Kick-off: sweeping greenhouse fogger

Growers who treat, cool or humidify a house by hand need it done evenly with nobody inside. We will build a fogger that hangs in the roof and turns, throwing fine fog over the crop. Volume is 100 a year.

It hangs from two roof pipes, 48.3 mm outside, 2.0 m apart, one 50 mm higher than the other. Leads aside, nothing may reach more than 250 mm below the lower pipe's centre or 600 mm above it. The turning part must stay within a 1.4 m circle. Roof load: at most 45 kg.

The grower's ground panel supplies 230 V, 24 V with a run signal, and, measured up at the machine, air at 2.8 bar (600 litres a minute at most) and liquid at 0.6 bar. It also holds the timers, valves and emergency stop.

Targets:
- a full circle in about 20 seconds, back and forth, and no damage if someone pushes it round
- at least 12 litres of liquid an hour, in drops under 30 microns, carried 10 m
- 250 W electrical rating
- air side proof-tested at 4.2 bar
- a hand leaning in the outlet with 200 N does no harm, nor does a 50 N pull on a nozzle
- anything that can cut a finger kept out of reach to ISO 13857
- electrical parts to IP55 at least; everything lives in warm, wet air with pesticide in it

Factory cost should stay under €2,800.

We are a general metal fabricator: sheet, tube and bar work, welding, turning and milling in house. Outside suppliers cast, forge, mould, spin, plate, anodise, print parts and assemble circuit boards, and we buy from the usual fluid-power and drive catalogues.

**Design reasoning**

**Where it sits between the pipes**

The tightest limit is downwards: 250 mm below the lower pipe. A duct, a drive and their base come to about 640 mm, so hanging them under a frame is out. I put two rails just below the pipes and stand the machine on top of them, up in the roof space. The rail tops lie 130 below the lower pipe's centre and 180 below the higher one. Four upright hangers, each 400 long, are clamped to the pipes with catalogue cross clamps, and sliding the clamps takes up the 50 mm difference.

The rails and hangers are galvanised tube. Stainless would last longer, but this is the heaviest metal outside the spray path, and the cost aim decides it. The machine itself stands in pesticide fog, so its frame tube and most of its sheet are 304. The duct's walls and lid are 1.5 mm anodised aluminium, because 1 mm stainless there would weigh 3.5 kg more.

**Making the fog and throwing it**

Liquid at 0.6 bar will not break into 30 micron drops by its own pressure. A high-pressure pump would need new supplies, and spinning discs add motors. The panel already gives air, so each nozzle sends an air jet across the tip of a thin liquid tube.

A 1.3 mm air orifice at 2.8 bar is choked and passes about 51 litres a minute, so ten take 510 of the 600 available. On the liquid side, an anti-drip check in each fitting uses 0.3 bar. The remaining 0.3 bar pushes water through the 0.4 mm bore at about 3.3 m/s: 0.126 mm² × 3.3 m/s = 1.5 litres an hour, or 15 from ten. The top nozzle sits 300 mm above the lowest and so loses 0.03 bar. A needle in each nozzle trims the liquid.

These small jets die out quickly, so a fan carries the fog. A bought 350 mm ring fan, 120 W at the shaft, blows through a duct 450 wide and 445 high. Three posts just ahead of the mouth carry 3, 4 and 3 nozzles. The fan sits in a bulkhead 130 behind the turning axis and partly balances the mouth, which reaches 495 ahead.

**Turning without winding up the hoses**

Flexible hoses could twist through one turn and back against a hard stop. But people will push the head round, and then the stop or the hoses suffer. I pay for a rotary union with slip ring, so the head can turn without end. A 12 mm air hose, a 7 mm fan cable and a 6 mm liquid hose stand still in a 28 × 1 pipe inside the hollow spindle.

That rules out a motor on the axis. It hangs 120 to one side and drives a 100-tooth wheel through a 20-tooth pinion, module 2. The wheel doubles as the turntable. The stepper gives 0.3 N m; through 10:1 and 5:1 at 80% that is 12 N m. Seals take about 2. Bringing roughly 3 kg m² to 0.31 rad/s, or to a stop, in 0.15 s takes another 6. At the 20 N m peak, the lip pushes with only 20 / 0.53 = 38 N, and a blocked stepper simply slips, so there is no clutch.

One roller switch marks both ends. It trips at 20°, when its 50 mm lever has moved the roller 17 mm. Less the 9 mm roller radius, the striker is then 8 mm past centre, about 1.1° at its 400 radius. From trip to trip is therefore about 362°. If the head overruns, the striker lays the lever over and passes.

**A hand in the mouth**

For strength I allow the head 27 kg, tipping the pivot with 37 N m; its pieces add up to about 22, so the sums here err on the safe side. For the floor ribs, the pivot and everything below them I place the 200 N at the lip's edge, 530 out, which adds 106: 143 N m in all.

- Bearings: two 61907, 60 apart, see 143 / 0.060 = 2.4 kN each, against a usual static rating near 7.6 kN.
- Spindle: 35 outside, 30 bore, section modulus 1,937 mm³, so 74 MPa.
- Floor ribs: the duct's floor is only 1.2 mm sheet, so two 20 mm square tubes carry the walls' load to a 3 mm doubler over the turntable. At roughly 560 N on each end, 156 beyond the bolts, they see about 150 MPa.
- Bearers under the pivot: 25 mm square tube, about 200 MPa even if I count their ends as free. They are welded in, which lowers it.
- Rails: the worse one carries about 630 N. At the bolt holes that is 290 N m on about 1,800 mm³, or 160 MPa.

The nozzle posts are 10 mm bright bar. On a free-standing post, a 50 N pull on the top nozzle, 399 above the tube that holds the post, gives 20 N m and 203 MPa. I leave the bar unwelded to keep its cold-drawn strength, but at 60 N I would call it the limit. A hand in the outlet will grip the posts much harder, so a 2 mm strap ties their tops to the lid, 425 above that tube: 200 N then gives at most 0.193 × 200 N × 0.425 m = 16.4 N m, or 167 MPa.

**What 100 a year allows**

No tooling pays back at this volume. The head is laser-cut sheet with straight folds, joined by spot welds, by screws into clinch nuts and, where the aluminium walls meet the bulkhead, by ten blind rivets. Anodising and paint insulate, so on each wall, the lid, the rear guard and the fan's ring one screw goes in dry over a toothed washer, which bites through to carry the earth; the path is to be measured on every unit. A folded sheet base would hide the drive; an open cage of sawn 25 mm tube lets the motor, its plate and the pinion drop out from below as one unit. Spindle, housing and gears are turned, then drilled, milled or hobbed as needed. The manifolds are sawn bar with drilled galleries: aluminium for air, and for the chemical acetal, where stainless would weigh 1.4 kg more. Fan, union, switch, gear motor, valves and fittings are all bought.

The rear guard is also the intake. Its 8 mm slots total about 910 cm², close to the fan's 962 cm² disc, and stand 43 from the blades, where ISO 13857 asks for 20. On the mouth side the fan's own wire guard has 8 mm gaps, about 24 from the blades. The gears mesh 48 inside a ring fence that leaves a 5 mm gap under the floor, where the standard asks for 10. From below, the motor plate's 10 mm drain holes are 24 from the gears; 20 is enough for a round hole.

**Putting it together and getting back in**

Frame, base and hood are built separately. The pivot bolts into the base, followed by the standpipe, wheel and motor, then the junction box with its board. The floor goes on the turntable. The hoses are pushed into the union before it is lowered into its adapter. The hood drops over, the fan slides in from behind and the guard closes it. Nozzles come next, then the strap over their posts, and the tubes last. The strap has to come off again before a nozzle body can be lifted from its post. One price of the compact stack is that the union's top sits just under the fan's terminal box, so the fan must come out before the union can be lifted.

**Check against the brief**

- Full circle in about 20 s: met, 362° at 18°/s. Being pushed round: nothing winds up and the striker passes over the switch, but the gearbox, driven backwards, is to be tested.
- Liquid: 14 to 15 litres an hour by calculation with the nozzles' height counted, against 12, but not shown for every tube: a bore of 0.36 would pass only about 0.81 × 14 = 11.3. The bore's tolerance is to be set and the flow measured. Air: met, 510 litres a minute.
- Drops under 30 microns and 10 m carry: to be tested. I expect about 25 microns from an air-to-liquid ratio of 2.4 by mass.
- Turning circle: met, 1.19 m of 1.4 over the outer liquid tips.
- Height: met, about 512 of 600 above the lower pipe's centre, over the top needle's knob, and 193 of 250 below it, to the cable ties under the rail.
- Roof load of 45 kg: not shown yet; the pieces add up to about 43 kg: 10 frame, 11 base, 22 head. With the two lengths of roof pipe it is 48. Stainless walls, lid and liquid manifold on rails 2.5 m long would make it about 49 kg without the pipes. The aluminium saves 0.92 m² × 3.8 kg/m² = 3.5 kg, the acetal about 1.4, and rails of 2.1 m another 0.8 m × 1.4 kg/m = 1.1. Not quite 2 kg is left for the leads, the nozzles' bows and the stiffer edges of lip and lid, so a complete unit is to be weighed; how aluminium, its earth contacts, acetal, the polyurethane tubes and the polycarbonate junction box stand the pesticides is to be tested.
- 200 N in the mouth: met by calculation for all but the lip and the lid's front edge; the tied posts, at 167 MPa, and the other stainless pieces worked out above stay under 304's 210 MPa proof stress. The usual DX51D guarantees 270 MPa tensile strength but no yield, so the rails are S250GD, whose guaranteed 250 MPa gives 250 / 160 = 1.6 on every unit. A complete unit is still to be proof-loaded. The lip's thin sheet misses: between two post feet, 130 apart, the same hand gives 200 N × 0.13 m / 4 = 6.5 N m on 17 mm³, or about 380 MPa. So does the lid's front edge with the strap on it: pressed up or down in the middle, it sees 200 N × 0.45 m / 4 = 22.5 N m, and the strap with an equal width of lid offers only 62.5 mm³, so 360 MPa. The lip needs a folded edge and the lid a stiffener across its front, both to be sized and then tested.
- 50 N on a nozzle: met for the post by calculation; the clamp screw's grip against turning is to be tested; missed if somebody pulls sideways on the bare 2 mm liquid tube, which would bend. Each nozzle needs a stiff bow round that tube to take the pull; its size is to be worked out and its effect on the fog tested.
- 250 W: not shown; the estimate has nothing to spare, 235 for the fan and 14 for the sweep. Both are to be measured, and if they draw more, a smaller fan must go in.
- 4.2 bar proof: to be tested; union and tubes are rated 10 bar.
- ISO 13857: met by gap and distance on both sides of the fan and at the gear mesh; whether a finger can spread the fan's wire guard is to be tested.
- IP55: met by the ratings of the bought parts, all but the junction box's glands; the fan is the lowest at IP55. The glands added to the junction box have yet to be specified to match.
- €2,800: not costed; a priced parts list with our own hours is needed before release. Galvanised rails, stock tube, catalogue drives and no dedicated tooling serve it; the rotary union works against it.

One switch serves both ends, so its failure stops the sweep. The board reports a fault if the switch has not changed within 400°.

The model that follows still lacks the bows round the liquid tubes and the stiffer edges of lip and lid. They hold up its release.

design.py (build123d, millimetres) builds the pieces and their assembly, and ends with product, the parts list, where each made piece names the folder of its shop programs. Its other words: bodies: what moves as one, the first standing still; joins: how the copies of a body hold; joints: a tree, each at 0 in the pose drawn; stops: copies that meet at the end of a range; couples: gears, screws, belts and cables; followers: pushed along until they touch; cables: drawn only; order: each copy with the way it comes from, and how far; show: about six seconds of the product at work; stands: false if it is held, hung or bolted down; mounted: what a wall, door or bench holds; pushed: stays until it is moved on; in_place: wound, tied or threaded where it sits; yearly: how many are made in a year; spec: the ratings, loads, sizes and flows of such a product; drives: what moves each axis; tools: tool points with their payload. Part 1 of 3:

FILE: design.py
"""Sweeping greenhouse fogger: a fan duct with ten two-fluid nozzles turns on a tube base, hung on two rails."""
import math
from functools import cache

from build123d import *


UP, DOWN, FRONT, BACK, NEAR, FAR = (0, 0, 1), (0, 0, -1), (-1, 0, 0), (1, 0, 0), (0, -1, 0), (0, 1, 0)
SIDES = (-1, 1)
ON = (Align.CENTER, Align.CENTER, Align.MIN)
UNDER = (Align.CENTER, Align.CENTER, Align.MAX)
CUT = Mode.SUBTRACT

# Standards
G18, G18_PITCH, G18_CORE = 9.73, 0.907, 8.8  # ISO 228 G1/8
G38, G38_PITCH, G38_CORE = 16.66, 1.337, 15.25  # ISO 228 G3/8
G18_STUB, G38_STUB = 4.5, 8  # thread lengths of the fittings
CLEAR = {3: 3.4, 4: 4.5, 5: 5.5, 6: 6.6, 8: 9}  # ISO 273 medium
CORE = {3: 2.5, 4: 3.3, 5: 4.2, 6: 5}
CLINCH = {4: (5.4, 7.9, 2), 5: (6.4, 8.7, 2)}  # shank, body, height
RIVET_NUT = {4: (6, 8), 8: (11, 15)}  # hole, length when set; flush head and upset bulge left out
HEX = {4: (7, 2.8, 3.2, 5), 5: (8, 3.5, 4.7, 6.2), 6: (10, 4, 5.2, 7), 8: (13, 5.3, 6.8, 9.2)}  # flats, head, nut, lock nut
THIN_NUT_H = 5
SUNK_HEAD = 6.72  # ISO 10642 M3

# Hanging frame; heights count from the top of the rails
RAIL_W, RAIL_H, RAIL_WALL, RAIL_R = 30, 50, 1.2, 3
RAIL_FAR = 1115
RAIL_L = 2100
HANGER_D, HANGER_WALL, HANGER_L = 28, 1.2, 400
BAYS = ((-935, 130), (1065, 180))  # y of each pair of hangers, height of its roof pipe
PIPE_D, PIPE_WALL, PIPE_L = 48.3, 2, 1000  # DN40 roof pipe of the house
UBOLT_D, UBOLT_LEG, UBOLT_THREAD, UBOLT_Z = 8, 72, 36, 42
SADDLE_W, SADDLE_H, SADDLE_T, SADDLE_EAR = 58, 108, 3, 4
DRAIN_D = 8  # at the lowest point of cross members, hangers and gear well
RAIL_TIE_Y, RAIL_TIE_T, RAIL_TIE_DROP = [-360 - 200 * k for k in range(3)], 1.2, 13  # hold the leads under the right rail

# Base
BASE, BASE_H = 450, 160
BAR, BAR_WALL, BAR_R = 25, 1.2, 2
BAR_AT, RAIL_X = (BASE - BAR) / 2, (BASE - RAIL_W) / 2
MOUNT_Y = 105  # M8 bolts go up through the rails into rivet nuts in the foot bars
SPACER_D, SPACER_L = 12, RAIL_H - RAIL_WALL  # keeps a bolt from crushing the rail
BED_W, BED_T, BED_END, BED_TAIL = 80, 6, 55, 72  # a plate welded between two bearers carries pivot and motor
BEARER_X = (BED_W + BAR) / 2
DECK_T = 1
DECK_Z = BASE_H + DECK_T
PANEL_W, PANEL_T, PANEL_SCREW_X = 440, 1, 188
BAR_Z = (BAR / 2, BASE_H - BAR / 2)
STRAP_W, STRAP_T, STRAP_H, STRAP_FEET, STRAP_OUT, STRAP_SCREW_X = 40, 3, 106, 156, 124, 10
STRAP_Y = -BASE / 2 - PANEL_T
SWITCH_W, SWITCH_DEEP, SWITCH_H, SWITCH_Z = 28, 33, 56, 47
SWITCH_SCREWS = ((-9, 10), (9, 46))  # across and up the switch's back
LEVER_OUT, LEVER_UP, LEVER_L, ROLLER_D = 42, 69, 50, 18

# Sweep joint
YAW = 35
# The head can turn without end. It reverses where the striker has swung the switch's lever past its trip at 20 degrees;
# pushed or driven further, the striker lays the lever down 53 of its 70 degrees and passes over it.
REVERSAL = 92.5 - YAW
BEARING_BORE, BEARING_D, BEARING_W, BEARING_SPLIT = 35, 55, 10, 44.2  # ISO 15, 61907, above and below
HOUSING_D, HOUSING_L, HOUSING_FLANGE, HOUSING_FLANGE_T, HOUSING_PCD = 64, 78, 98, 5, 84
HOUSING_SEAT, LOWER_SEAT = 54.98, 54.99  # N7 and K7: the head's tipping load goes round the outer rings
HOUSING_MOUTH, HOUSING_SKIRT = 55.4, 3
CLIP_T, CLIP_GROOVE_D, CLIP_GROOVE_W = 2, 58, 2.15  # DIN 472, 55 x 2
SLEEVE_D, SLEEVE_BORE, SLEEVE_L = 40, 35.2, 50
KM_D, KM_FACE, KM_H = 52, 44, 8  # DIN 981, KM7
LOWER_BEARING = HOUSING_FLANGE_T - HOUSING_L + HOUSING_SKIRT  # from the top of the deck
UPPER_BEARING = LOWER_BEARING + BEARING_W + SLEEVE_L
SHOULDER = UPPER_BEARING + BEARING_W
VRING_W, GEAR_Z = 7, 14
SPINDLE_BORE, SPINDLE_FLANGE, SPINDLE_FLANGE_T, SPINDLE_PCD = 30, 58, 8, 48
SPINDLE_TOP, SPINDLE_END = 38, LOWER_BEARING - KM_H - 2
SEAT_D, SPIGOT_D, SPINDLE_PITCH = 34.99, 34.97, 1.5  # g6: the inner rings slide on, and a KM7 nut on M35 x 1.5 clamps them
DOWEL_D, DOWEL_L, DOWEL_ANGLE, DOWEL_SLOT = 4, 16, 45, (1.5, 4.1)  # the spigot centres the gear; in a radial slot the dowel only clocks it
MODULE, GEAR_TEETH, PINION_TEETH, BACKLASH = 2, 100, 20, 0.2
GEAR_T, GEAR_WINDOW_D, GEAR_WINDOW_PCD, GEAR_SINK_D, GEAR_SINK = 15, 46, 112, 10, 7
MOTOR_Y = MODULE * (GEAR_TEETH + PINION_TEETH) / 2
PINION_T, PINION_HUB_D = 13, 28
PINION_TURN = 270 + 180 / PINION_TEETH - (YAW - 90) * GEAR_TEETH / PINION_TEETH
MOTOR_W, GEARBOX_L, STEPPER_L = 60, 57, 56
MOTOR_PILOT, MOTOR_PCD, MOTOR_SHAFT, MOTOR_KEY, MOTOR_KEYWAY = 40, 52, 14, 5, 9.3  # size 60 planetary flange, DIN 6885
MOTOR_COLLAR, MOTOR_SHAFT_L, MOTOR_KEY_L, MOTOR_TAP = 5, 35, 25, 8  # collar and shaft count from the flange
PLATE_W, PLATE_T, PINION_WINDOW = 76, 3, 64  # motor, plate and pinion drop out together; the play of four screws sets the mesh
PLATE_SCREWS = [(a * 28, b * 45) for a in SIDES for b in SIDES]
PLATE_DRAIN_Y = MOTOR_W / 2 + DRAIN_D  # clear of the gearbox's flange
DECK_DRAINS = [(side * 100, 70) for side in SIDES]
MOTOR_Z = -DECK_T - BED_T - PLATE_T
PINION_HUB_L = GEAR_Z - MOTOR_Z - MOTOR_COLLAR
FENCE_D, FENCE_H, FENCE_Y = 256, 24, 20  # rings both gears, up to 5 under the floor

# Feed through the joint: hoses and cable stand still in a tube inside the spindle, which carries a rotary union with slip ring
STANDPIPE_D, STANDPIPE_WALL, STANDPIPE_Z, STANDPIPE_L = 28, 1, 72, 146  # its bore takes air hose, liquid hose and fan cable side by side
STANDPIPE_TOP = STANDPIPE_Z + STANDPIPE_L
LINER_BORE, LINER_L, LINER_RIM = STANDPIPE_D + 0.2, 12, 1
HOLDER_W, HOLDER_T, HOLDER_Z, HOLDER_WEB = 50, 2, STANDPIPE_Z + 3, -42
HOLDER_SCREWS = [(side * 15, -60) for side in SIDES]
ADAPTER_D, ADAPTER_BORE, ADAPTER_COLLAR, ADAPTER_COLLAR_L, ADAPTER_GRUB_L = 44, 33, 48, 15, 6
PIPE_SOCKET, INLET_ROOM, SWIVEL_SOCKET = 16, 38, 12  # the adapter's lengths, from below
SWIVEL_SHAFT, SWIVEL_NECK, SWIVEL_D, SWIVEL_H, SLIP_RING_D, SLIP_RING_H = 36, 14, 64, 62, 56, 36
SWIVEL_Z, SWIVEL_TOP = STANDPIPE_TOP + INLET_ROOM, SWIVEL_NECK + SWIVEL_H
AIR_IN, LIQUID_IN, LEAD_IN, LEAD_IN_HOLE = (-5.2, 0), (9.8, 3.9), (7, -7), (7.2, 8)  # in the shaft's end face
AIR_IN_D, AIR_IN_L, LIQUID_IN_D, LIQUID_IN_L = 19, 22, 11, 17  # the inlets' round fittings, ISO 7 R3/8 and R1/8
AIR_PORT, LIQUID_PORT, LEAD_PORT = (225, 55), (135, 31), (90, 97)  # angle and height on the housing
TAB_W, TAB_T, TAB_Y, TAB_END, TAB_Z = 30, 2, 27, 70, -24
DRIVE_PIN_Y, DRIVE_PIN_D, DRIVE_PIN_L, GROMMET_HOLE = 48, 10, 50, 16  # takes the housing round with the head, through a rubber eye

# Head; heights count from the underside of the floor, x from the axis
HEAD_Z = DECK_Z + GEAR_Z + GEAR_T
HEAD_W, HEAD_H, MOUTH, REAR, LIP = 450, 445, -495, 170, 35
SKIN, FLOOR_T, FLOOR_FLANGE, LID_FLANGE = 1.5, 1.2, 25, 20  # the skin is the walls and the lid
DUCT_W, DUCT_H = HEAD_W - 2 * SKIN, HEAD_H - SKIN - FLOOR_T
WALL_SCREW_X, WALL_SCREW_Z = [155 * k for k in range(-3, 2)], 13
LID_SCREW_X, LID_SCREW_Z = [(MOUTH + REAR) / 2 + 152 * k for k in range(-2, 3)], HEAD_H - 12
EAR_L, EAR_OUT = 12, 2  # the lip runs on under the walls, which stand on it
PORT_AT, PORT_D = (-16, 77), 56
TIE_HOLE_X, TIE_HOLE_Y, TIE_HOLE_D = -514, (-100, -50, 50, 100), 8
STRIKER_X, STRIKER_W, STRIKER_H, STRIKER_FOOT, STRIKER_T = -403, 58, 35, 30, 2
STRIKER_SCREWS = [(side * 20, 18) for side in SIDES]
RIB, RIB_WALL, RIB_R, RIB_X, SILL_X = 20, 1.5, 2.5, 80, -448  # three tubes lie across the floor, from flange to flange
RIB_L, RIB_Z, RIB_TOP = DUCT_W - 4 * FLOOR_T, FLOOR_T + RIB / 2, FLOOR_T + RIB
DOUBLER_L, DOUBLER_W, DOUBLER_T = 2 * RIB_X - RIB, 160, 3
DOUBLER_TOP = FLOOR_T + DOUBLER_T
FLOOR_BOLTS = [(a * 60, b * 65) for a in SIDES for b in SIDES]  # M6 into the turntable gear
HEAD_EARTH = (45, 125)

# Fan: a bought ring fan, pushed into the bulkhead from behind
FAN_Z = FLOOR_T + DUCT_H / 2
BULKHEAD_X, BULKHEAD_T, BULKHEAD_FLANGE, NOTCH = 130, 1, 16, 4
RIVET_D, RIVET_L = 4, 8
WALL_RIVETS = [(BULKHEAD_X - 9, 50 + 85 * k) for k in range(5)]  # hold each aluminium wall to the bulkhead's flange
FAN_D, FAN_GAP, FAN_RING_L, FAN_RING_T, FAN_BELL, FAN_FLANGE, FAN_PCD = 350, 3, 70, 1.5, 12, 420, 400
FAN_HOLE = FAN_D + 2 * (FAN_GAP + FAN_BELL)
BLADES, BLADE_T, BLADE_AT, BLADE_SECTIONS = 5, 1.2, 24, ((30, 56, 42), (176, 130, 19))  # radius, chord, pitch
ROTOR_D, ROTOR_L, STATOR_D, STATOR_L, FAN_BOX_W, FAN_BOX_H, FAN_GLAND_L, FAN_TERMINAL = 92, 50, 100, 25, 80, 30, 18, 20
FAN_GLANDS = ((0, 20, 7), (-25, 14, 2.5))  # height on the terminal box, size and lead: the supply, and the earth wire to the floor
WIRE_D, WIRE_PITCH, WIRE_RINGS, FAN_ARMS = 2, 10, 12, 8
GUARD_T, GUARD_FLANGE, GUARD_LIP, GUARD_PLAY, GUARD_SCREW_IN, GUARD_SCREW_Z = 1, 24, 14, 0.5, 14, 100
GUARD_X, GUARD_Z = REAR + 2 * GUARD_T, (HEAD_H - GUARD_PLAY) / 2
GUARD_SLOT, GUARD_WEB, GUARD_FIRST, GUARD_RINGS, GUARD_SPOKES = 8, 2.5, 48, 16, 24  # ISO 13857: a slot of 8 needs 20 to the blades

# Nozzles; a nozzle's origin is where needle and air jet cross
POST_X, POST_PITCH, POST_D, POST_L, POST_BEHIND = -520, 150, 10, 450, 20
POST_STRAP_X, POST_STRAP_W, POST_STRAP_L, POST_STRAP_T = -500, 60, 330, 2  # lies on the lid and reaches out over the posts
POST_STRAP_SCREWS = [(-480, 80 * k - 120) for k in range(4)]
NOZZLE_X = POST_X - POST_BEHIND
OUTER_ROW, MIDDLE_ROW = (140, 275, 410), (120, 220, 320, 420)
NOZZLES = [(row * POST_PITCH, z, k) for row in (-1, 0, 1) for k, z in enumerate(OUTER_ROW if row else MIDDLE_ROW)]
BODY_W, BODY_NOSE, BODY_STEP, BODY_TAIL, BODY_TOP, BODY_FOOT, TAIL_H = 15, -14, 7.5, 31, 17, -20, 14
BODY_CORNER, BODY_THROAT = 2, 3.5
ELBOW_X, ELBOW_OUT, ELBOW_DROP = 8, 13.5, 22
JET_HEX, JET_HEX_L, JET_L, JET_NECK, JET_TIP, JET_THREAD, JET_STUB = 8, 7, 16, 5, 3, 5, 5
# A nozzle takes 51 litres of air a minute at 2.8 bar and 1.5 litres of liquid an hour at 0.6: 2.4 to 1 by mass, for drops of about 25 microns.
JET_BORE, JET_ORIFICE, JET_LAND, JET_PITCH, JET_RELIEF = 2.5, 1.3, 4, 0.5, (4.3, 1.3)
QUILL_D, QUILL_WALL, QUILL_Z, QUILL_IN, QUILL_RUN, QUILL_R, QUILL_ANGLE, QUILL_TIP = 2, 0.8, -8, 5, 16.5, 5, 60, 5  # its bore meters the liquid
FLAG_W, FLAG_T, FLAG_ENDS, FLAG_SCREW = 10, 3, (-10, 3), -5.5  # the liquid jet's flange; heights from the jet
QUILL_SEAL, QUILL_GLAND = 2, (3.6, 1.1)  # the O-ring's bore and its recess
NEEDLE_THREAD, NEEDLE_PITCH, NEEDLE_STEM, KNOB_D, KNOB_L = 8, 0.75, 35, 10, 8
AIR_BORE, AIR_FLOOR, WET_BORE, WET_FLOOR, NEEDLE_SEAT, NEEDLE_TAP, JET_TAP = 6, -2, 4, -9.5, 1.2, 8, 6
NEEDLE_Z, NEEDLE_CONE, NEEDLE_PLAY = -10.7, (0.6, 2.2, 3), 0.05  # one turn open; the cone's tip, root and length
NEEDLE_STEP, NEEDLE_WAIST, NEEDLE_PLAIN, NEEDLE_RELIEF = 13, (4.4, 16.5, 21), 21.7, (6.9, 1.6)  # from the tip
SEAL_CORD, SEAL_W, SEAL_STRETCH, WET_SEAL, AIR_SEAL = 1, 1.3, 0.2, (2.2, 5.3), (4.2, 15)  # O-rings: bore, and height from the tip
KEEPER_D, KEEPER_L, KEEPER_X, KEEPER_Z = 2, 14, -3.3, 7.5  # a pin in the needle's waist stops it at two turns open
NEEDLE_CORE_L = BODY_TOP - KEEPER_Z + KEEPER_D / 2 + 0.2  # ends below the pin's hole, so the O-rings pass thread and hole untouched

# Manifolds and tubes
BLOCK_W, BLOCK_H, GALLERY_D, GALLERY_UP = 30, 35, 12, 21  # the outlets lie in the narrow face
AIR_X, AIR_Z, AIR_L, AIR_PITCH, AIR_SCREW_X, AIR_SCREW_UP = -372.5, 388, 135, 25, 59, 6.5
AIR_Y = -(HEAD_W + BLOCK_W) / 2
AIR_OUTLETS = [(k - 1.5) * AIR_PITCH for k in range(4)]
FEED_HOLE = 30  # for the air valve behind the manifold
LIQUID_X, LIQUID_L, LIQUID_PITCH, LIQUID_STUD_Y, LIQUID_STUD_IN = -350, 240, 20, 104, 7
LIQUID_OUTLETS = [(k - 4.5) * LIQUID_PITCH for k in range(10)]
LIQUID_Z = FLOOR_T + BLOCK_W / 2
VALVE_L, VALVE_HEX, VALVE_BORE, BALL_AT, BALL_D = 42, 24, 8, 16, 16
STRAINER_W, STRAINER_L, STRAINER_PORT = 26, 36, (26, 0, 18)
AIR_HOSE, AIR_HOSE_L = 12, 31  # the feed, and the length of its fittings
AIR_TUBE, LIQUID_TUBE, TUBE_IN = (8, 5.5), (6, 4), 12  # outside and bore; depth in a fitting
BRANCH_PITCH, BRANCH_L, UNION_L, UNION_TOP, STRAIGHT_L, FEED_L = 14.5, 36, 34, 295, 22, 22
BUNDLE_PITCH, BUNDLE_Y, BUNDLE_RISE = 8.6, AIR_Y + BRANCH_PITCH / 2, 0.1  # five levels of two, nested; it climbs along the lip
BUNDLE = [(-367, 250, 0), (-367, 165, 90), (-411, 82, 120), (-532, -24, 36)]  # x, z and radius of its corners on the wall
# For each nozzle: its air tube's level and layer in the bundle, and its lane up the post (x, y from the post)
DIRECT, BESIDE, OUTSIDE, AHEAD = (-14, -21), (-12, -33), (-22, -31), (-24, -21)
AIR_RUNS = [(3, 0, DIRECT), (4, 1, AHEAD), (4, 0, BESIDE),
            (1, 0, DIRECT), (2, 1, AHEAD), (3, 1, OUTSIDE), (2, 0, BESIDE),
            (0, 1, DIRECT), (1, 1, OUTSIDE), (0, 0, BESIDE)]
LETTERS = "ABCDEFGHIJ"
TIE_T, THIN_TIE_W, POST_TIE_Z, STRAP_TIE_AT = 1, 2.5, 76, (-307, 15)

# Junction box under the deck; its origin is the middle of its back
# It hangs by two lugs outside its walls, so its back is whole; the cover's gasket is left out
BOX_AT, BOX_W, BOX_L, BOX_H, BOX_WALL, BOX_BOSS = (135, -102), 110, 160, 55, 3, 16
BOX_LUG, BOX_EARTH, BOX_VENT = 16, (-26, 125), (30, 45)
BOX_STUDS = [(side * 10, side * (BOX_L + BOX_LUG) / 2) for side in SIDES]
BOX_CORNERS = [(a * (BOX_W / 2 - 7), b * (BOX_L / 2 - 7)) for a in SIDES for b in SIDES]
GLAND_D, GLAND_Z, GLAND_Y = 16, -37, [26 * k for k in range(-2, 3)]  # M16 x 1.5
SMALL_GLAND_D, EARTH_GLAND_Z = 12, -26  # M12 x 1.5
BOARD_AT, BOARD_W, BOARD_L, BOARD_T, BOARD_HOLE = (6, -26), 66, 80, 1.6, 3.2
BOARD_HOLES = [(a * (BOARD_W / 2 - 5), b * (BOARD_L / 2 - 5)) for a in SIDES for b in SIDES]
PLUG_X, PLUG_Y = -16, [y - BOARD_AT[1] for y in GLAND_Y[:3]]
STRIP_AT, STRIP_SCREW_Y = (0, 41), 6


# ---------------------------------------------------------------- helpers
def aim(at, z, x=None):
    """A place with its z axis along the given way."""
    return Plane(at, x_dir=x, z_dir=z).location


def ring(pcd, count, start=45):
    turns = [math.radians(start + 360 * k / count) for k in range(count)]
    return [(pcd / 2 * math.cos(a), pcd / 2 * math.sin(a)) for a in turns]


def turned(*points):
    """Half the section of a round piece, from (diameter, z) corners."""
    with BuildSketch(Plane.XZ) as half:
        Polygon(*[(d / 2, z) for d, z in points], align=None)
    return half.sketch


def folded(plane, t, *points, radii=None):
    """The section of a bent sheet, from the corners of its middle line; inside radii are one thickness."""
    line = [Vector(p) for p in points]
    ways = [(b - a).normalized() for a, b in zip(line, line[1:])]
    lefts = [Vector(-w.Y, w.X) for w in (ways[0], *ways, ways[-1])]
    turns = [math.copysign(1, a.cross(b).Z) for a, b in zip(ways, ways[1:])]
    skins = {side: [p + (a + b) * (side * t / 2 / (1 + a.dot(b))) for p, a, b in zip(line, lefts, lefts[1:])] for side in SIDES}
    with BuildSketch(plane) as section:
        with BuildLine():
            for side, skin in skins.items():
                bends = [(*p, r + t * (side != turn)) for p, r, turn in zip(skin[1:], radii or [t] * len(turns), turns)]
                add(lines_and_arcs(stations([skin[0], *bends, skin[-1]], t)))
            for end in (0, -1):
                Line(skins[-1][end], skins[1][end])
        make_face()
    return section.sketch


def hole(at, along, d, depth, **more):
    """A drilled hole; more: tap, tap_depth, pitch, ream, countersink."""
    return dict(at=list(at), along=list(along), d=d, depth=depth, **more)


def bores(holes):
    """What drills, taps and reamers take away."""
    cutters = []
    for h in holes:
        d = h.get("ream", h["d"])
        with BuildPart() as cutter:
            revolve(turned((0, 0), (d, 0), (d, h["depth"]), (0, h["depth"] + 0.3 * d)))
            if "tap" in h:
                Cylinder(h["tap"] / 2, h["tap_depth"], align=ON)
            if "countersink" in h:
                Cone(h["countersink"] / 2, d / 4, h["countersink"] / 2 - d / 4, align=ON)
        cutters.append(aim(h["at"], h["along"]) * cutter.part)
    return cutters


def involute(teeth, z=0):
    """A 20 degree spur gear's outline, with a tooth on +x."""
    pitch, angle = MODULE * teeth / 2, math.radians(20)
    base, root, tip = pitch * math.cos(angle), pitch - 1.25 * MODULE, pitch + MODULE

    def flank(k, side, r):
        roll = math.acos(min(base / r, 1))
        half = (math.pi * MODULE / 2 - BACKLASH) / (2 * pitch) + math.tan(angle) - angle - math.tan(roll) + roll
        a = 2 * math.pi * k / teeth + side * half
        return r * math.cos(a), r * math.sin(a)

    edges = []
    for k in range(teeth):
        for side in SIDES:
            edges.append(Edge.make_three_point_arc(*[flank(k, side, r) for r in (max(base, root), pitch + MODULE / 5, tip)]))
            if base > root:
                edges.append(Edge.make_line(flank(k, side, root), flank(k, side, base)))
        edges += [Edge.make_line(flank(k, -1, tip), flank(k, 1, tip)), Edge.make_line(flank(k, 1, root), flank(k + 1, -1, root))]
    with BuildSketch(Plane.XY.offset(z)) as outline:
        make_face(edges)
    return outline.sketch


def stations(corners, radius):
    """Point and heading at both ends of each straight of a run; a corner's fourth number is a radius of its own."""
    points = [Vector(*tuple(c)[:3]) for c in corners]
    ways = [(b - a).normalized() for a, b in zip(points, points[1:])]
    found = [(points[0], ways[0])]
    for corner, point, a, b in zip(corners[1:], points[1:], ways, ways[1:]):
        back = (*corner, radius)[3] * math.tan(math.radians(a.get_angle(b)) / 2)
        found += [(point - a * back, a), (point + b * back, b)]
    return found + [(points[-1], ways[-1])]


def lines_and_arcs(marks):
    return [Edge.make_tangent_arc(a, way, b) if k % 2 else Edge.make_line(a, b) for k, ((a, way), (b, _)) in enumerate(zip(marks, marks[1:]))]


def hose(size, corners):
    """Polyurethane tube, bent no tighter than four diameters."""
    marks = stations(corners, 4 * size[0])
    with BuildPart() as tube:
        with BuildLine() as run:
            add(lines_and_arcs(marks))
        with BuildSketch(Plane(marks[0][0], z_dir=marks[0][1])):
            Circle(size[0] / 2)
            Circle(size[1] / 2, mode=CUT)
        sweep(path=run.wire())
    return tube.part


def box_tube(w, h, wall, r, start, end, holes=()):
    """A length of rectangular tube along y."""
    with BuildPart() as tube:
        with BuildSketch(Plane.XZ.offset(-end)):
            RectangleRounded(w, h, r)
            RectangleRounded(w - 2 * wall, h - 2 * wall, r - wall, mode=CUT)
        extrude(amount=end - start)
        if holes:
            add(bores(holes), mode=CUT)
    return tube.part


def base_bar(length, holes=()):
    return box_tube(BAR, BAR, BAR_WALL, BAR_R, -length / 2, length / 2, holes)


def bush(d, bore, length):
    with BuildPart() as part:
        Cylinder(d / 2, length, align=ON)
        Hole(bore / 2)
    return part.part


# ---------------------------------------------------------------- hanging frame
RAIL_HOLES = [*[hole((0, side * MOUNT_Y, RAIL_H / 2), DOWN, d, depth) for side in SIDES for d, depth in ((CLEAR[8], RAIL_H + 1), (SPACER_D + 0.2, 3))],
              *[hole((0, y, RAIL_H / 2), DOWN, DRAIN_D, RAIL_H + 1) for y, _ in BAYS]]
CROSS_MEMBER_L = BASE - 2 * RAIL_W
CROSS_MEMBER_HOLES = [hole((0, side * (CROSS_MEMBER_L / 2 - 25), -RAIL_H / 2), UP, DRAIN_D, 3) for side in SIDES]
PIPE_BEHIND, UBOLT_X = (HANGER_D + PIPE_D) / 2, (HANGER_D + UBOLT_D) / 2


def make_rail():
    return box_tube(RAIL_W, RAIL_H, RAIL_WALL, RAIL_R, RAIL_FAR - RAIL_L, RAIL_FAR, RAIL_HOLES)


def make_cross_member():
    return box_tube(RAIL_W, RAIL_H, RAIL_WALL, RAIL_R, -CROSS_MEMBER_L / 2, CROSS_MEMBER_L / 2, CROSS_MEMBER_HOLES)


def make_hanger():
    return bush(HANGER_D, HANGER_D - 2 * HANGER_WALL, HANGER_L)


def make_saddle():
    apex = PIPE_D + SADDLE_T
    throat = (apex - SADDLE_EAR) / math.tan(math.radians(60))
    with BuildPart() as saddle:
        extrude(folded(Plane.YZ, SADDLE_T, (SADDLE_EAR, SADDLE_H / 2), (SADDLE_EAR, throat), (apex, 0), (SADDLE_EAR, -throat),
                       (SADDLE_EAR, -SADDLE_H / 2), radii=(SADDLE_T, PIPE_D / 2, SADDLE_T)), amount=SADDLE_W / 2, both=True)
        with Locations(Plane.XZ), GridLocations(2 * UBOLT_X, 2 * UBOLT_Z, 2, 2):
            Hole(CLEAR[8] / 2)
    return saddle.part


def make_u_bolt():
    with BuildPart() as bolt:
        with BuildLine() as run:
            Line((-UBOLT_X, UBOLT_LEG), (-UBOLT_X, 0))
            ThreePointArc((-UBOLT_X, 0), (0, -UBOLT_X), (UBOLT_X, 0))
            Line((UBOLT_X, 0), (UBOLT_X, UBOLT_LEG))
        with BuildSketch(Plane((-UBOLT_X, UBOLT_LEG, 0), z_dir=NEAR)):
            Circle(UBOLT_D / 2)
        sweep(path=run.wire())
    return bolt.part


def make_hanger_cap():
    """A rubber plug, 1 over the tube's bore."""
    shank = HANGER_D - 2 * HANGER_WALL + 1
    with BuildPart() as cap:
        revolve(turned((0, 2), (HANGER_D - 2, 2), (HANGER_D, 1), (HANGER_D, 0), (shank, 0), (shank, -10), (shank - 3, -12), (18, -12), (18, -1), (0, -1)))
    return cap.part


def make_rail_tie():
    """Drawn tight round the rail and the three leads under it."""
    corner, low = RAIL_W / 2 - RAIL_R, RAIL_R + RAIL_TIE_T - RAIL_H - RAIL_TIE_DROP
    with BuildPart() as tie:
        for grow, mode in ((RAIL_TIE_T, Mode.ADD), (0, CUT)):
            with BuildSketch(Plane.XZ):
                Polygon((-corner, -RAIL_R), (-14, low + 2), (-6, low), (0, low), (6, low + 2), (corner, RAIL_R - RAIL_H), (corner, -RAIL_R), align=None)
                offset(amount=RAIL_R + grow)
            extrude(amount=2.4, both=True, mode=mode)
    return tie.part


# ---------------------------------------------------------------- base
CROSS_BAR_L, CORNER_POST_L = BASE - 2 * BAR, BASE_H - 2 * BAR
FOOT_BAR_HOLES = [hole((BAR_AT - RAIL_X, side * MOUNT_Y, -BAR / 2), UP, RIVET_NUT[8][0], 3) for side in SIDES]
CROSS_BAR_HOLES = [hole((0, 0, -BAR / 2), UP, 3, 3)]  # vent
CORNER_POST_HOLES = CROSS_BAR_HOLES
PANEL_HOLE_X = [side * x for side in SIDES for x in (PANEL_SCREW_X, STRAP_SCREW_X)]
PANEL_BAR_HOLES = [*[hole((-BAR / 2, y, 0), BACK, RIVET_NUT[4][0], 3) for y in PANEL_HOLE_X], *CROSS_BAR_HOLES]
BED_HOLES = [hole((x, y, BED_T), DOWN, CORE[d], BED_T + 4, tap=d, tap_depth=BED_T + 2)
             for d, spots in ((6, ring(HOUSING_PCD, 4)), (5, [(x, MOTOR_Y + y) for x, y in PLATE_SCREWS] + HOLDER_SCREWS)) for x, y in spots]
STRAP_HOLES = [*[hole((side * STRAP_SCREW_X, 0, z - BASE_H / 2), NEAR, CLEAR[4], STRAP_T + 1) for side in SIDES for z in BAR_Z],
               *[hole((x, -STRAP_OUT, SWITCH_Z + z - BASE_H / 2), FAR, CLEAR[4], STRAP_T + 1) for x, z in SWITCH_SCREWS]]


def make_top_bar():
    return base_bar(BASE)


def make_foot_bar():
    return base_bar(BASE, FOOT_BAR_HOLES)


def make_bolt_spacer():
    return bush(SPACER_D, CLEAR[8], SPACER_L)


def make_cross_bar():
    return base_bar(CROSS_BAR_L, CROSS_BAR_HOLES)


def make_panel_bar():
    return base_bar(CROSS_BAR_L, PANEL_BAR_HOLES)


def make_corner_post():
    return base_bar(CORNER_POST_L, CORNER_POST_HOLES)


def bed_bores():
    with BuildSketch() as cut:
        Circle(HOUSING_D / 2 + 0.15)
        with Locations((0, MOTOR_Y)):
            Circle(PINION_WINDOW / 2)
            SlotCenterToCenter(2 * PLATE_DRAIN_Y, DRAIN_D + 6, rotation=90)
    return cut.sketch


def make_deck():
    with BuildPart() as deck:
        with BuildSketch():
            RectangleRounded(BASE - 2 * BAR_R, BASE - 2 * BAR_R, 3)
            add(bed_bores(), mode=CUT)
            for h in BED_HOLES:
                with Locations(tuple(h["at"][:2])):
                    Circle(CLEAR[h["tap"]] / 2, mode=CUT)
            with Locations(BOX_AT), Locations(*BOX_STUDS, BOX_EARTH):
                Circle(2, mode=CUT)
            with Locations(*DECK_DRAINS):
                Circle(DRAIN_D / 2, mode=CUT)
        extrude(amount=DECK_T)
    return deck.part


def bed_outline():
    with BuildSketch() as outline:
        with Locations((0, -BED_TAIL)):
            RectangleRounded(BED_W, BED_TAIL + MOTOR_Y + BED_END, 4, align=(Align.CENTER, Align.MIN))
        add(bed_bores(), mode=CUT)
    return outline.sketch


def make_bed_plate():
    with BuildPart() as bed:
        extrude(bed_outline(), amount=BED_T)
        add(bores(BED_HOLES), mode=CUT)
    return bed.part


def make_motor_plate():
    with BuildPart() as plate:
        with BuildSketch():
            RectangleRounded(PLATE_W, 2 * BED_END, 8)
            Circle(MOTOR_PILOT / 2 + 0.15, mode=CUT)
            with Locations(*ring(MOTOR_PCD, 4), *PLATE_SCREWS):
                Circle(CLEAR[5] / 2, mode=CUT)
            with GridLocations(0, 2 * PLATE_DRAIN_Y, 1, 2):
                Circle(DRAIN_D / 2 + 1, mode=CUT)
        extrude(amount=PLATE_T)
    return plate.part


def make_gear_fence():
    return bush(FENCE_D + 2 * DECK_T, FENCE_D, FENCE_H)


def make_side_panel():
    with BuildPart() as panel:
        with BuildSketch():
            RectangleRounded(PANEL_W, BASE_H, 1.5, align=(Align.CENTER, Align.MIN))
            with Locations(*[(x, z) for x in PANEL_HOLE_X for z in BAR_Z]):
                Circle(CLEAR[4] / 2, mode=CUT)
        extrude(amount=PANEL_T)
    return panel.part


def make_switch_bracket():
    """A hat of strap that holds the switch outside the circle of the head's rear corners."""
    foot, crown, arm, end = -STRAP_T / 2, STRAP_T / 2 - STRAP_OUT, (STRAP_H - STRAP_T) / 2, STRAP_FEET / 2
    with BuildPart() as bracket:
        extrude(folded(Plane.YZ, STRAP_T, (foot, end), (foot, arm), (crown, arm), (crown, -arm), (foot, -arm), (foot, -end)),
                amount=STRAP_W / 2, both=True)
        add(bores(STRAP_HOLES), mode=CUT)
    return bracket.part


def make_limit_switch():
    """Stands on its back at y = 0, with its gland below and its rotary head above."""
    with BuildPart() as switch:
        with Locations((0, -SWITCH_DEEP / 2)):
            Box(SWITCH_W, SWITCH_DEEP, SWITCH_H, align=ON)
        fillet(switch.faces().sort_by(Axis.Y)[0].edges(), 4)
        with BuildSketch(Plane.XZ.offset(12)), Locations((0, SWITCH_H / 2)):
            Rectangle(SWITCH_W + 2, SWITCH_H + 2)
            Rectangle(SWITCH_W - 1, SWITCH_H - 1, mode=CUT)
        extrude(amount=0.8, mode=CUT)  # the cover's seam
        with Locations((0, -20, SWITCH_H)):
            Box(22, 24, 23, align=ON)
        with Locations((0, -SWITCH_DEEP / 2)):
            Cylinder(9, 8, align=UNDER)
            Cylinder(6, 16, align=UNDER)
        with Locations(aim((0, -30, LEVER_UP), NEAR)):
            Cylinder(8, LEVER_OUT - 31, align=ON)
            Cylinder(3.55, LEVER_OUT, align=ON, mode=CUT)
        with Locations(Plane.XZ), Locations(*SWITCH_SCREWS):
            Hole(2, 9)
    return switch.part


def make_switch_lever():
    """Adjustable roller lever; z is its shaft, y points to the roller."""
    with BuildPart() as lever:
        with BuildSketch():
            SlotCenterToCenter(2 * LEVER_L, 10, rotation=90)
            with Locations((0, -LEVER_L / 2 - 4)):
                SlotOverall(LEVER_L - 10, 4, rotation=90, mode=CUT)
        extrude(amount=3)
        Cylinder(3.5, 11.9, align=UNDER)
        Box(15, 22, 7, align=ON)
        Cylinder(3.5, 10, align=ON)
        with Locations((0, LEVER_L)):
            Cylinder(3, 12, align=ON)
            with Locations((0, 0, 4)):
                Cylinder(ROLLER_D / 2, 7, align=ON)
    return lever.part


# ---------------------------------------------------------------- sweep joint; z counts from the top of the deck
HOUSING_END, CLIP_Z = HOUSING_FLANGE_T - HOUSING_L, (SHOULDER, UPPER_BEARING - CLIP_T)
UPPER_GROOVE, LOWER_GROOVE = [(z, z + CLIP_GROOVE_W) for z in CLIP_Z]
HOUSING_HOLES = [hole((x, y, HOUSING_FLANGE_T), DOWN, CLEAR[6], HOUSING_FLANGE_T + 1) for x, y in ring(HOUSING_PCD, 4)]
SPINDLE_SCREWS, DOWEL_AT = ring(SPINDLE_PCD, 4, 0), ring(SPINDLE_PCD, 1, DOWEL_ANGLE)[0]
SPINDLE_HOLES = [*[hole((x, y, GEAR_Z), DOWN, CORE[5], SPINDLE_FLANGE_T + 4, tap=5, tap_depth=SPINDLE_FLANGE_T + 2) for x, y in SPINDLE_SCREWS],
                 hole((*DOWEL_AT, GEAR_Z), DOWN, DOWEL_D - 0.2, SPINDLE_FLANGE_T + 2, ream=DOWEL_D - 0.02)]
PINION_HOLES = [hole((0, PINION_HUB_D / 2, -PINION_HUB_L / 2), NEAR, CORE[5], 11, tap=5, tap_depth=9)]


def make_bearing_housing():
    """Each bearing enters from its own end. The upper one lies between two circlips and takes the weight; the lower one is free in length."""
    top = HOUSING_FLANGE_T
    with BuildPart() as housing:
        revolve(turned((HOUSING_MOUTH, top), (HOUSING_FLANGE, top), (HOUSING_FLANGE, 0), (HOUSING_D, 0), (HOUSING_D, HOUSING_END),
                       (HOUSING_MOUTH, HOUSING_END), (HOUSING_MOUTH, LOWER_BEARING - 1), (LOWER_SEAT, LOWER_BEARING), (LOWER_SEAT, LOWER_GROOVE[0]),
                       (HOUSING_SEAT, LOWER_GROOVE[1]), (HOUSING_SEAT, UPPER_GROOVE[0]), (HOUSING_MOUTH, UPPER_GROOVE[1])))
        with Locations(*[(0, 0, z) for z in CLIP_Z]):
            Cylinder(CLIP_GROOVE_D / 2, CLIP_GROOVE_W, align=ON, mode=CUT)
        levels = housing.edges().filter_by(GeomType.CIRCLE).group_by(Axis.Z)
        chamfer([*levels[-1], *levels[0]], 0.5)
        add(bores(HOUSING_HOLES), mode=CUT)
    return housing.part


def make_spindle():
    """Hollow for the standpipe; its top stands above the floor as a collar against drips."""
    under = GEAR_Z - SPINDLE_FLANGE_T
    with BuildPart() as spindle:
        revolve(turned((SPINDLE_BORE, SPINDLE_END), (BEARING_BORE, SPINDLE_END), (BEARING_BORE, LOWER_BEARING + 2), (SEAT_D, LOWER_BEARING + 2),
                       (SEAT_D, SHOULDER), (SLEEVE_D, SHOULDER), (SLEEVE_D, under), (SPINDLE_FLANGE, under), (SPINDLE_FLANGE, GEAR_Z),
                       (SPIGOT_D, GEAR_Z), (SPIGOT_D, SPINDLE_TOP), (SPINDLE_BORE, SPINDLE_TOP)))
        levels = spindle.edges().filter_by(GeomType.CIRCLE).group_by(Axis.Z)
        chamfer([*levels[0], *levels[-1]], 0.8)
        add(bores(SPINDLE_HOLES), mode=CUT)
    return spindle.part


def make_bearing_sleeve():
    with BuildPart() as sleeve:
        Cylinder(SLEEVE_D / 2, SLEEVE_L, align=ON)
        Hole(SLEEVE_BORE / 2)
        chamfer(sleeve.edges().filter_by(GeomType.CIRCLE).group_by(Axis.Z)[-1], 0.5)
    return sleeve.part


def make_turntable_gear():
    with BuildPart() as gear:
        extrude(involute(GEAR_TEETH), amount=GEAR_T)
        with Locations(aim((0, 0, 0), DOWN)):
            CounterSinkHole(BEARING_BORE / 2, BEARING_BORE / 2 + 0.8, counter_sink_angle=90)
        with Locations((0, 0, GEAR_T)):
            with Locations(*SPINDLE_SCREWS):
                CounterBoreHole(CLEAR[5] / 2, GEAR_SINK_D / 2, GEAR_SINK)
            with Locations(*ring(GEAR_WINDOW_PCD, 4)):
                Hole(GEAR_WINDOW_D / 2)
            with Locations(*FLOOR_BOLTS):
                Hole(3)
        with BuildSketch(), Locations(DOWEL_AT):
            SlotCenterToCenter(*DOWEL_SLOT, rotation=DOWEL_ANGLE)
        extrude(amount=GEAR_T, mode=CUT)
    return gear.part


def make_pinion():
    with BuildPart() as pinion:
        extrude(involute(PINION_TEETH), amount=PINION_T)
        Cylinder(PINION_HUB_D / 2, PINION_HUB_L, align=UNDER)
        with Locations(aim((0, 0, -PINION_HUB_L), DOWN)):
            CounterSinkHole(MOTOR_SHAFT / 2, MOTOR_SHAFT / 2 + 0.5, counter_sink_angle=90)
        Box(MOTOR_KEYWAY, MOTOR_KEY, 4 * PINION_T, align=(Align.MIN, Align.CENTER, Align.CENTER), mode=CUT)
        add(bores(PINION_HOLES), mode=CUT)
    return pinion.part


def make_sweep_motor():
    """Stepper and planetary gearbox, hanging from their flange at z = 0."""
    with BuildPart() as motor:
        for top, length, corner in ((0, GEARBOX_L, 4), (GEARBOX_L, 9, 5), (GEARBOX_L + 9, STEPPER_L - 19, 8), (GEARBOX_L + STEPPER_L - 10, 10, 5)):
            with BuildSketch(Plane.XY.offset(-top)) as case:
                Rectangle(MOTOR_W, MOTOR_W)
                chamfer(case.vertices(), corner)
            extrude(amount=-length)
        Cylinder(MOTOR_PILOT / 2, 3, align=ON)
        Hole(8.55, 10)
        with Locations(*ring(MOTOR_PCD, 4)):
            Hole(2.5, MOTOR_TAP)
        with Locations((0, 0, -GEARBOX_L - STEPPER_L)):
            Cylinder(18, 3, align=UNDER)
            with GridLocations(47, 47, 2, 2):
                Cylinder(3, 2, align=UNDER)
            with Locations((-8, -8)):
                Cylinder(5, 9, align=UNDER)
    return motor.part


def make_sweep_shaft():
    """The gearbox's output with its key."""
    seat, end = MOTOR_COLLAR, MOTOR_SHAFT_L
    with BuildPart() as shaft:
        revolve(turned((0, -9.9), (17, -9.9), (17, seat), (MOTOR_SHAFT - 0.02, seat), (MOTOR_SHAFT - 0.02, end - 0.5), (MOTOR_SHAFT - 1, end), (0, end)))
        with BuildSketch(Plane.YZ), Locations((0, (seat + end) / 2)):
            SlotOverall(MOTOR_KEY_L, MOTOR_KEY - 0.02, rotation=90)
        extrude(amount=MOTOR_KEYWAY - 0.3)
    return shaft.part


def make_circlip():
    with BuildPart() as clip:
        with BuildSketch():
            Circle(CLIP_GROOVE_D / 2)
            Circle(CLIP_GROOVE_D / 2 - 4.5, mode=CUT)
            Rectangle(CLIP_GROOVE_D, 12, align=(Align.MIN, Align.CENTER), mode=CUT)
        extrude(amount=CLIP_T)
    return clip.part


def make_spindle_nut():
    with BuildPart() as km:
        revolve(turned((BEARING_BORE, 0), (KM_FACE, 0), (KM_D, -2), (KM_D, -KM_H), (BEARING_BORE, -KM_H)))
        with PolarLocations(KM_D / 2, 4):
            Box(4, 5, KM_H, align=UNDER, mode=CUT)
    return km.part


def make_v_ring():
    """Stretched over the spindle's flange; its lip presses on the housing."""
    d, bore = SPINDLE_FLANGE, SPINDLE_FLANGE - 1.5
    with BuildPart() as seal:
        revolve(turned((bore, VRING_W), (d + 7, VRING_W), (d + 7, 3.5), (d + 3, 3), (d + 11, 0.3), (d + 10, -0.3), (bore, 2.2)))
    return seal.part


# ---------------------------------------------------------------- feed through the joint
ADAPTER_SEAT = PIPE_SOCKET + INLET_ROOM
ADAPTER_L = ADAPTER_SEAT + SWIVEL_SOCKET
ADAPTER_GRUBS = [Rot(0, 0, turn) * aim((d / 2, 0, z), BACK) for d, z in ((STANDPIPE_D, PIPE_SOCKET / 2), (SWIVEL_SHAFT, ADAPTER_SEAT + SWIVEL_SOCKET / 2))
                 for turn in (YAW + 180, YAW + 270)]
ADAPTER_HOLES = [hole(tip.z_dir * (d / 2) + (0, 0, tip.origin.Z), -tip.z_dir, CORE[4], 12, tap=4, tap_depth=10)
                 for d, grubs in ((ADAPTER_D, ADAPTER_GRUBS[:2]), (ADAPTER_COLLAR, ADAPTER_GRUBS[2:])) for tip in map(Plane, grubs)]


def swivel_port(angle, z, out=0):
    return Rot(0, 0, angle) * aim((SWIVEL_D / 2 + out, 0, z), BACK)


def make_standpipe():
    return bush(STANDPIPE_D, STANDPIPE_D - 2 * STANDPIPE_WALL, STANDPIPE_L)


def make_pipe_holder():
    """A Z from the bed plate to the standpipe's foot."""
    low, high = HOLDER_T / 2, BASE_H - BED_T - HOLDER_Z - HOLDER_T / 2
    with BuildPart() as holder:
        extrude(folded(Plane.YZ, HOLDER_T, (STANDPIPE_D, low), (HOLDER_WEB, low), (HOLDER_WEB, high), (-BED_TAIL, high)), amount=HOLDER_W / 2, both=True)
        Hole(STANDPIPE_D / 2 + 0.1)
        with Locations(*HOLDER_SCREWS):
            Hole(CLEAR[5] / 2)
    return holder.part


def make_pipe_bush():
    """Guides the standpipe in the spindle's top."""
    with BuildPart() as liner:
        revolve(turned((LINER_BORE, LINER_RIM), (BEARING_BORE, LINER_RIM), (BEARING_BORE, 0), (SPINDLE_BORE, 0), (SPINDLE_BORE, -LINER_L),
                       (LINER_BORE + 1, -LINER_L), (LINER_BORE, 1 - LINER_L)))
    return liner.part


def adapter_bores():
    """The lower and the upper bore, each from its mouth to the ledge, which rests on the standpipe and stands back from its bore."""
    pipe, shaft, ledge = STANDPIPE_D + 0.2, SWIVEL_SHAFT + 0.1, STANDPIPE_D - 2 * STANDPIPE_WALL + 0.5
    return ([(pipe + 2, 0), (pipe, 1), (pipe, PIPE_SOCKET), (ledge, PIPE_SOCKET)],
            [(shaft + 1, ADAPTER_L), (shaft, ADAPTER_L - 0.5), (shaft, ADAPTER_SEAT), (ADAPTER_BORE, ADAPTER_SEAT),
             (ADAPTER_BORE, PIPE_SOCKET + 1 + (ADAPTER_BORE - ledge) / 2), (ledge, PIPE_SOCKET + 1)])


def make_swivel_adapter():
    """Carries the union on the standpipe and houses its inlet fittings; the hoses are pushed into them before the union is lowered."""
    (lower, upper), collar = adapter_bores(), ADAPTER_L - ADAPTER_COLLAR_L
    with BuildPart() as adapter:
        revolve(turned((ADAPTER_D, 0), (ADAPTER_D, collar), (ADAPTER_COLLAR, collar), (ADAPTER_COLLAR, ADAPTER_L), *upper, *reversed(lower)))
        levels = adapter.edges().filter_by(GeomType.CIRCLE).group_by(Axis.Z)
        chamfer([levels[end].sort_by(SortBy.RADIUS)[-1] for end in (0, -1)], 0.5)
        add(bores(ADAPTER_HOLES), mode=CUT)
    return adapter.part


def make_swivel_shaft():
    """Its end face has both inlets and the slip ring's lead; passages, seals and rings are left out."""
    with BuildPart() as shaft:
        Cylinder(SWIVEL_SHAFT / 2, SWIVEL_TOP, align=ON)
        chamfer(shaft.edges().sort_by(Axis.Z)[0], 0.5)
        for at, (d, depth) in ((AIR_IN, (G38, G38_STUB + 3)), (LIQUID_IN, (G18, G18_STUB + 3)), (LEAD_IN, LEAD_IN_HOLE)):
            with Locations(at):
                Cylinder(d / 2, depth, align=ON, mode=CUT)
    return shaft.part


def make_swivel_housing():
    """The union's two outlets below, the slip ring above, and an angled tab for the drive pin."""
    with BuildPart() as housing:
        revolve(turned((SWIVEL_SHAFT + 0.1, SWIVEL_NECK), (SWIVEL_D, SWIVEL_NECK), (SWIVEL_D, SWIVEL_TOP), (SLIP_RING_D, SWIVEL_TOP),
                       (SLIP_RING_D, SWIVEL_TOP + SLIP_RING_H), (0, SWIVEL_TOP + SLIP_RING_H), (0, SWIVEL_TOP + 0.1), (SWIVEL_SHAFT + 0.1, SWIVEL_TOP + 0.1)))
        extrude(folded(Plane.YZ, TAB_T, (TAB_Y, SWIVEL_NECK), (TAB_Y, TAB_Z + TAB_T / 2), (TAB_END, TAB_Z + TAB_T / 2)), amount=TAB_W / 2, both=True)
        with Locations((0, DRIVE_PIN_Y)):
            Hole(GROMMET_HOLE / 2)
        with Locations(swivel_port(*LEAD_PORT)):
            Cylinder(8, 20)
        for at, d, stub in ((AIR_PORT, G38, G38_STUB), (LIQUID_PORT, G18, G18_STUB)):
            with Locations(swivel_port(*at)):
                Hole(d / 2, stub + 3)
    return housing.part


def make_drive_pin():
    with BuildPart() as part:
        Cylinder(DRIVE_PIN_D / 2, DRIVE_PIN_L, align=ON)
        chamfer(part.edges().sort_by(Axis.Z)[-1], 1)
    return part.part


# ---------------------------------------------------------------- head shell
POSTS = [(POST_X, row * POST_PITCH) for row in (-1, 0, 1)]
LIQUID_STUDS = [(LIQUID_X + LIQUID_STUD_IN, side * LIQUID_STUD_Y) for side in SIDES]
WALL_SCREWS = [(x, WALL_SCREW_Z) for x in WALL_SCREW_X]
LID_SCREWS = [(x, LID_SCREW_Z) for x in LID_SCREW_X]
GUARD_SCREWS = [(GUARD_X - GUARD_SCREW_IN, GUARD_Z + side * GUARD_SCREW_Z) for side in SIDES]
AIR_SCREWS = [(AIR_X + side * AIR_SCREW_X, AIR_Z + AIR_SCREW_UP) for side in SIDES]
POST_FOOT_ENDS = (MOUTH - LIP - POST_X, SILL_X - RIB / 2 - POST_X)
POST_FOOT_HOLES = [hole((0, 0, RIB / 2), DOWN, POST_D + 0.1, RIB + 1)]

def channel(plane, t, width, flange):
    """The section of a sheet on z = 0 with a flange at each side; sizes are outside."""
    half, level = (width - t) / 2, math.copysign(t / 2, flange)
    return folded(plane, t, (-half, flange), (-half, level), (half, level), (half, flange))


def make_floor():
    """Drip lip in front; behind it, two flanges stand inside the walls."""
    relief, start = 2 * FLOOR_T, MOUTH + EAR_L
    with BuildPart() as floor:
        extrude(channel(Plane.YZ.offset(start), FLOOR_T, DUCT_W, FLOOR_FLANGE), amount=REAR - start)
        with BuildSketch() as lip:
            with Locations((start, 0)):
                Rectangle(LIP + EAR_L, HEAD_W + 2 * EAR_OUT, align=(Align.MAX, Align.CENTER))
            fillet(lip.vertices().group_by(Axis.X)[0], 2)
        extrude(amount=FLOOR_T)
        with BuildSketch(), Locations(*[(start + relief / 2, side * DUCT_W / 2) for side in SIDES]):
            SlotCenterToCenter(2 * NOTCH, relief, rotation=90)
        extrude(amount=FLOOR_FLANGE, mode=CUT)
        Hole(BEARING_BORE / 2 + 0.15)
        with Locations(*FLOOR_BOLTS):
            Hole(CLEAR[6] / 2)
        with Locations(*POSTS):
            Hole(CLEAR[5] / 2)
        with Locations(*[(TIE_HOLE_X, y) for y in TIE_HOLE_Y]):
            Hole(TIE_HOLE_D / 2)
        with Locations(*LIQUID_STUDS, HEAD_EARTH):
            Hole(2)
        with Locations((STRIKER_X, 0)), Locations(*STRIKER_SCREWS):
            Hole(CLINCH[4][0] / 2)
        with Locations(Plane.XZ), Locations(*WALL_SCREWS):
            Hole(CLINCH[4][0] / 2)
    return floor.part


def make_doubler():
    with BuildPart() as doubler:
        with BuildSketch():
            RectangleRounded(DOUBLER_L, DOUBLER_W, 3)
            Circle(BEARING_BORE / 2 + 0.15, mode=CUT)
            with Locations(*FLOOR_BOLTS):
                Circle(CLEAR[6] / 2, mode=CUT)
            with Locations((0, DRIVE_PIN_Y)):
                Circle(DRIVE_PIN_D / 2 + 0.1, mode=CUT)
        extrude(amount=DOUBLER_T)
    return doubler.part


def make_floor_rib():
    """Two of them take the head's overhang from the walls to the turntable."""
    return box_tube(RIB, RIB, RIB_WALL, RIB_R, -RIB_L / 2, RIB_L / 2)


def make_sill():
    """A third rib takes a push on the nozzle posts to the walls, in torsion."""
    return make_floor_rib()


def make_post_foot():
    """Reaches from the sill out over the lip; the post stands through both its walls."""
    return box_tube(RIB, RIB, RIB_WALL, RIB_R, *POST_FOOT_ENDS, POST_FOOT_HOLES)


def make_far_wall():
    with BuildPart() as wall:
        with BuildSketch():
            with Locations((MOUTH, 0)):
                RectangleRounded(REAR - MOUTH, HEAD_H - 2 * SKIN, 1, align=Align.MIN)
                Rectangle(EAR_L + 0.2, FLOOR_T, align=Align.MIN, mode=CUT)
            with Locations(*WALL_SCREWS, *GUARD_SCREWS):
                Circle(CLEAR[4] / 2 + 0.25, mode=CUT)
            with Locations(*LID_SCREWS):
                Circle(CLINCH[4][0] / 2, mode=CUT)
            with Locations(*WALL_RIVETS):
                Circle(RIVET_D / 2, mode=CUT)
        extrude(amount=SKIN)
    return wall.part


def make_near_wall():
    with BuildPart() as wall:
        add(make_far_wall())
        with Locations(PORT_AT):
            Hole(PORT_D / 2)
        with Locations(*AIR_SCREWS):
            Hole(CLEAR[4] / 2)
        with Locations((AIR_X, AIR_Z + GALLERY_UP)):
            Hole(FEED_HOLE / 2)
    return wall.part


def make_lid():
    with BuildPart() as lid:
        extrude(channel(Plane.YZ.offset(MOUTH), SKIN, HEAD_W + 2 * SKIN, -LID_FLANGE), amount=REAR - MOUTH)
        with Locations(*POST_STRAP_SCREWS):
            Hole(CLINCH[4][0] / 2)
        with Locations(Plane.XZ), Locations((0, -HEAD_H)), Locations(*LID_SCREWS):
            Hole(CLEAR[4] / 2 + 0.25)
    return lid.part


def make_post_strap():
    """Ties the tops of the nozzle posts to the lid, since a hand in the outlet will grip them."""
    with BuildPart() as strap:
        with BuildSketch():
            with Locations((POST_STRAP_X, 0)):
                RectangleRounded(POST_STRAP_W, POST_STRAP_L, 5)
            with Locations(*POSTS):
                Circle(POST_D / 2 + 0.2, mode=CUT)
            with Locations(*POST_STRAP_SCREWS):
                Circle(CLEAR[4] / 2, mode=CUT)
        extrude(amount=POST_STRAP_T)
    return strap.part


def make_bulkhead():
    """Its origin lies on the fan's axis, y up; the lower corners are notched for the floor's flanges."""
    with BuildPart() as bulkhead:
        extrude(channel(Plane.XZ.offset(NOTCH - DUCT_H / 2), BULKHEAD_T, DUCT_W, BULKHEAD_FLANGE), amount=DUCT_H - NOTCH - FLOOR_FLANGE)
        extrude(channel(Plane.YZ, BULKHEAD_T, DUCT_H, BULKHEAD_FLANGE), amount=DUCT_W / 2 - NOTCH, both=True)
        Hole(FAN_HOLE / 2)
        with Locations(Plane.YZ), Locations(*[(z - FAN_Z, BULKHEAD_X - x) for x, z in WALL_RIVETS]):
            Hole(RIVET_D / 2)
        with Locations(*ring(FAN_PCD, 4)):
            Hole(CLINCH[5][0] / 2)
    return bulkhead.part


def slot_rings(rings, spokes):
    """Rings of slots too narrow for a finger, on spokes so close that it cannot bend the webs apart."""
    with BuildSketch() as slots:
        for k in reversed(range(rings)):
            outer = GUARD_FIRST + k * (GUARD_SLOT + GUARD_WEB)
            Circle(outer)
            Circle(outer - GUARD_SLOT, mode=CUT)
        with PolarLocations(DUCT_W / 4, spokes):
            Rectangle(DUCT_W / 2, GUARD_WEB, mode=CUT)
    return slots.sketch


def make_guard():
    """The rear wall, and the fan's intake. It seats on the duct's end: its sides go between the walls, its lips over the lid and under the floor."""
    with BuildPart() as guard:
        extrude(channel(Plane.XZ, GUARD_T, DUCT_W, GUARD_FLANGE), amount=GUARD_Z - FLOOR_FLANGE - 1, both=True)
        extrude(channel(Plane.YZ, GUARD_T, HEAD_H + GUARD_PLAY + 2 * GUARD_T, GUARD_LIP), amount=DUCT_W / 2 - NOTCH, both=True)
        with Locations(Plane.YZ), Locations(*[(side * GUARD_SCREW_Z, GUARD_SCREW_IN) for side in SIDES]):
            Hole(CLINCH[4][0] / 2)
        Hole(CLEAR[5] / 2)
        extrude(slot_rings(GUARD_RINGS, GUARD_SPOKES), amount=GUARD_T, mode=CUT)
    return guard.part


def make_guard_knob():
    with BuildPart() as knob:
        revolve(turned((5, 0), (14, 0), (12, 12), (25, 16), (25, 20), (18, 23), (0, 23), (0, 11), (5, 11)))
    return knob.part


def make_striker():
    with BuildPart() as striker:
        extrude(folded(Plane.YZ, STRIKER_T, (STRIKER_FOOT, -STRIKER_T / 2), (0, -STRIKER_T / 2), (0, -STRIKER_H)), amount=STRIKER_W / 2, both=True)
        fillet(striker.edges().filter_by(Axis.Y).group_by(Axis.Z)[0], 8)
        with Locations(*STRIKER_SCREWS):
            Hole(CLEAR[4] / 2)
        with BuildSketch(Plane.XZ), Locations(*[(side * 11, -19) for side in SIDES]):
            SlotOverall(18, 3, rotation=90)
        extrude(amount=STRIKER_T, both=True, mode=CUT)
    return striker.part


def grommet(hole_d, bore, rim, notches=0, t=SKIN):
    with BuildPart() as part:
        revolve(turned((bore, -1.5), (rim, -1.5), (rim, 0), (hole_d, 0), (hole_d, t), (rim, t), (rim, t + 1.5), (bore, t + 1.5)))
        if notches:
            with PolarLocations(rim / 2, notches):
                Box(5, 2, 8, mode=CUT)
    return part.part
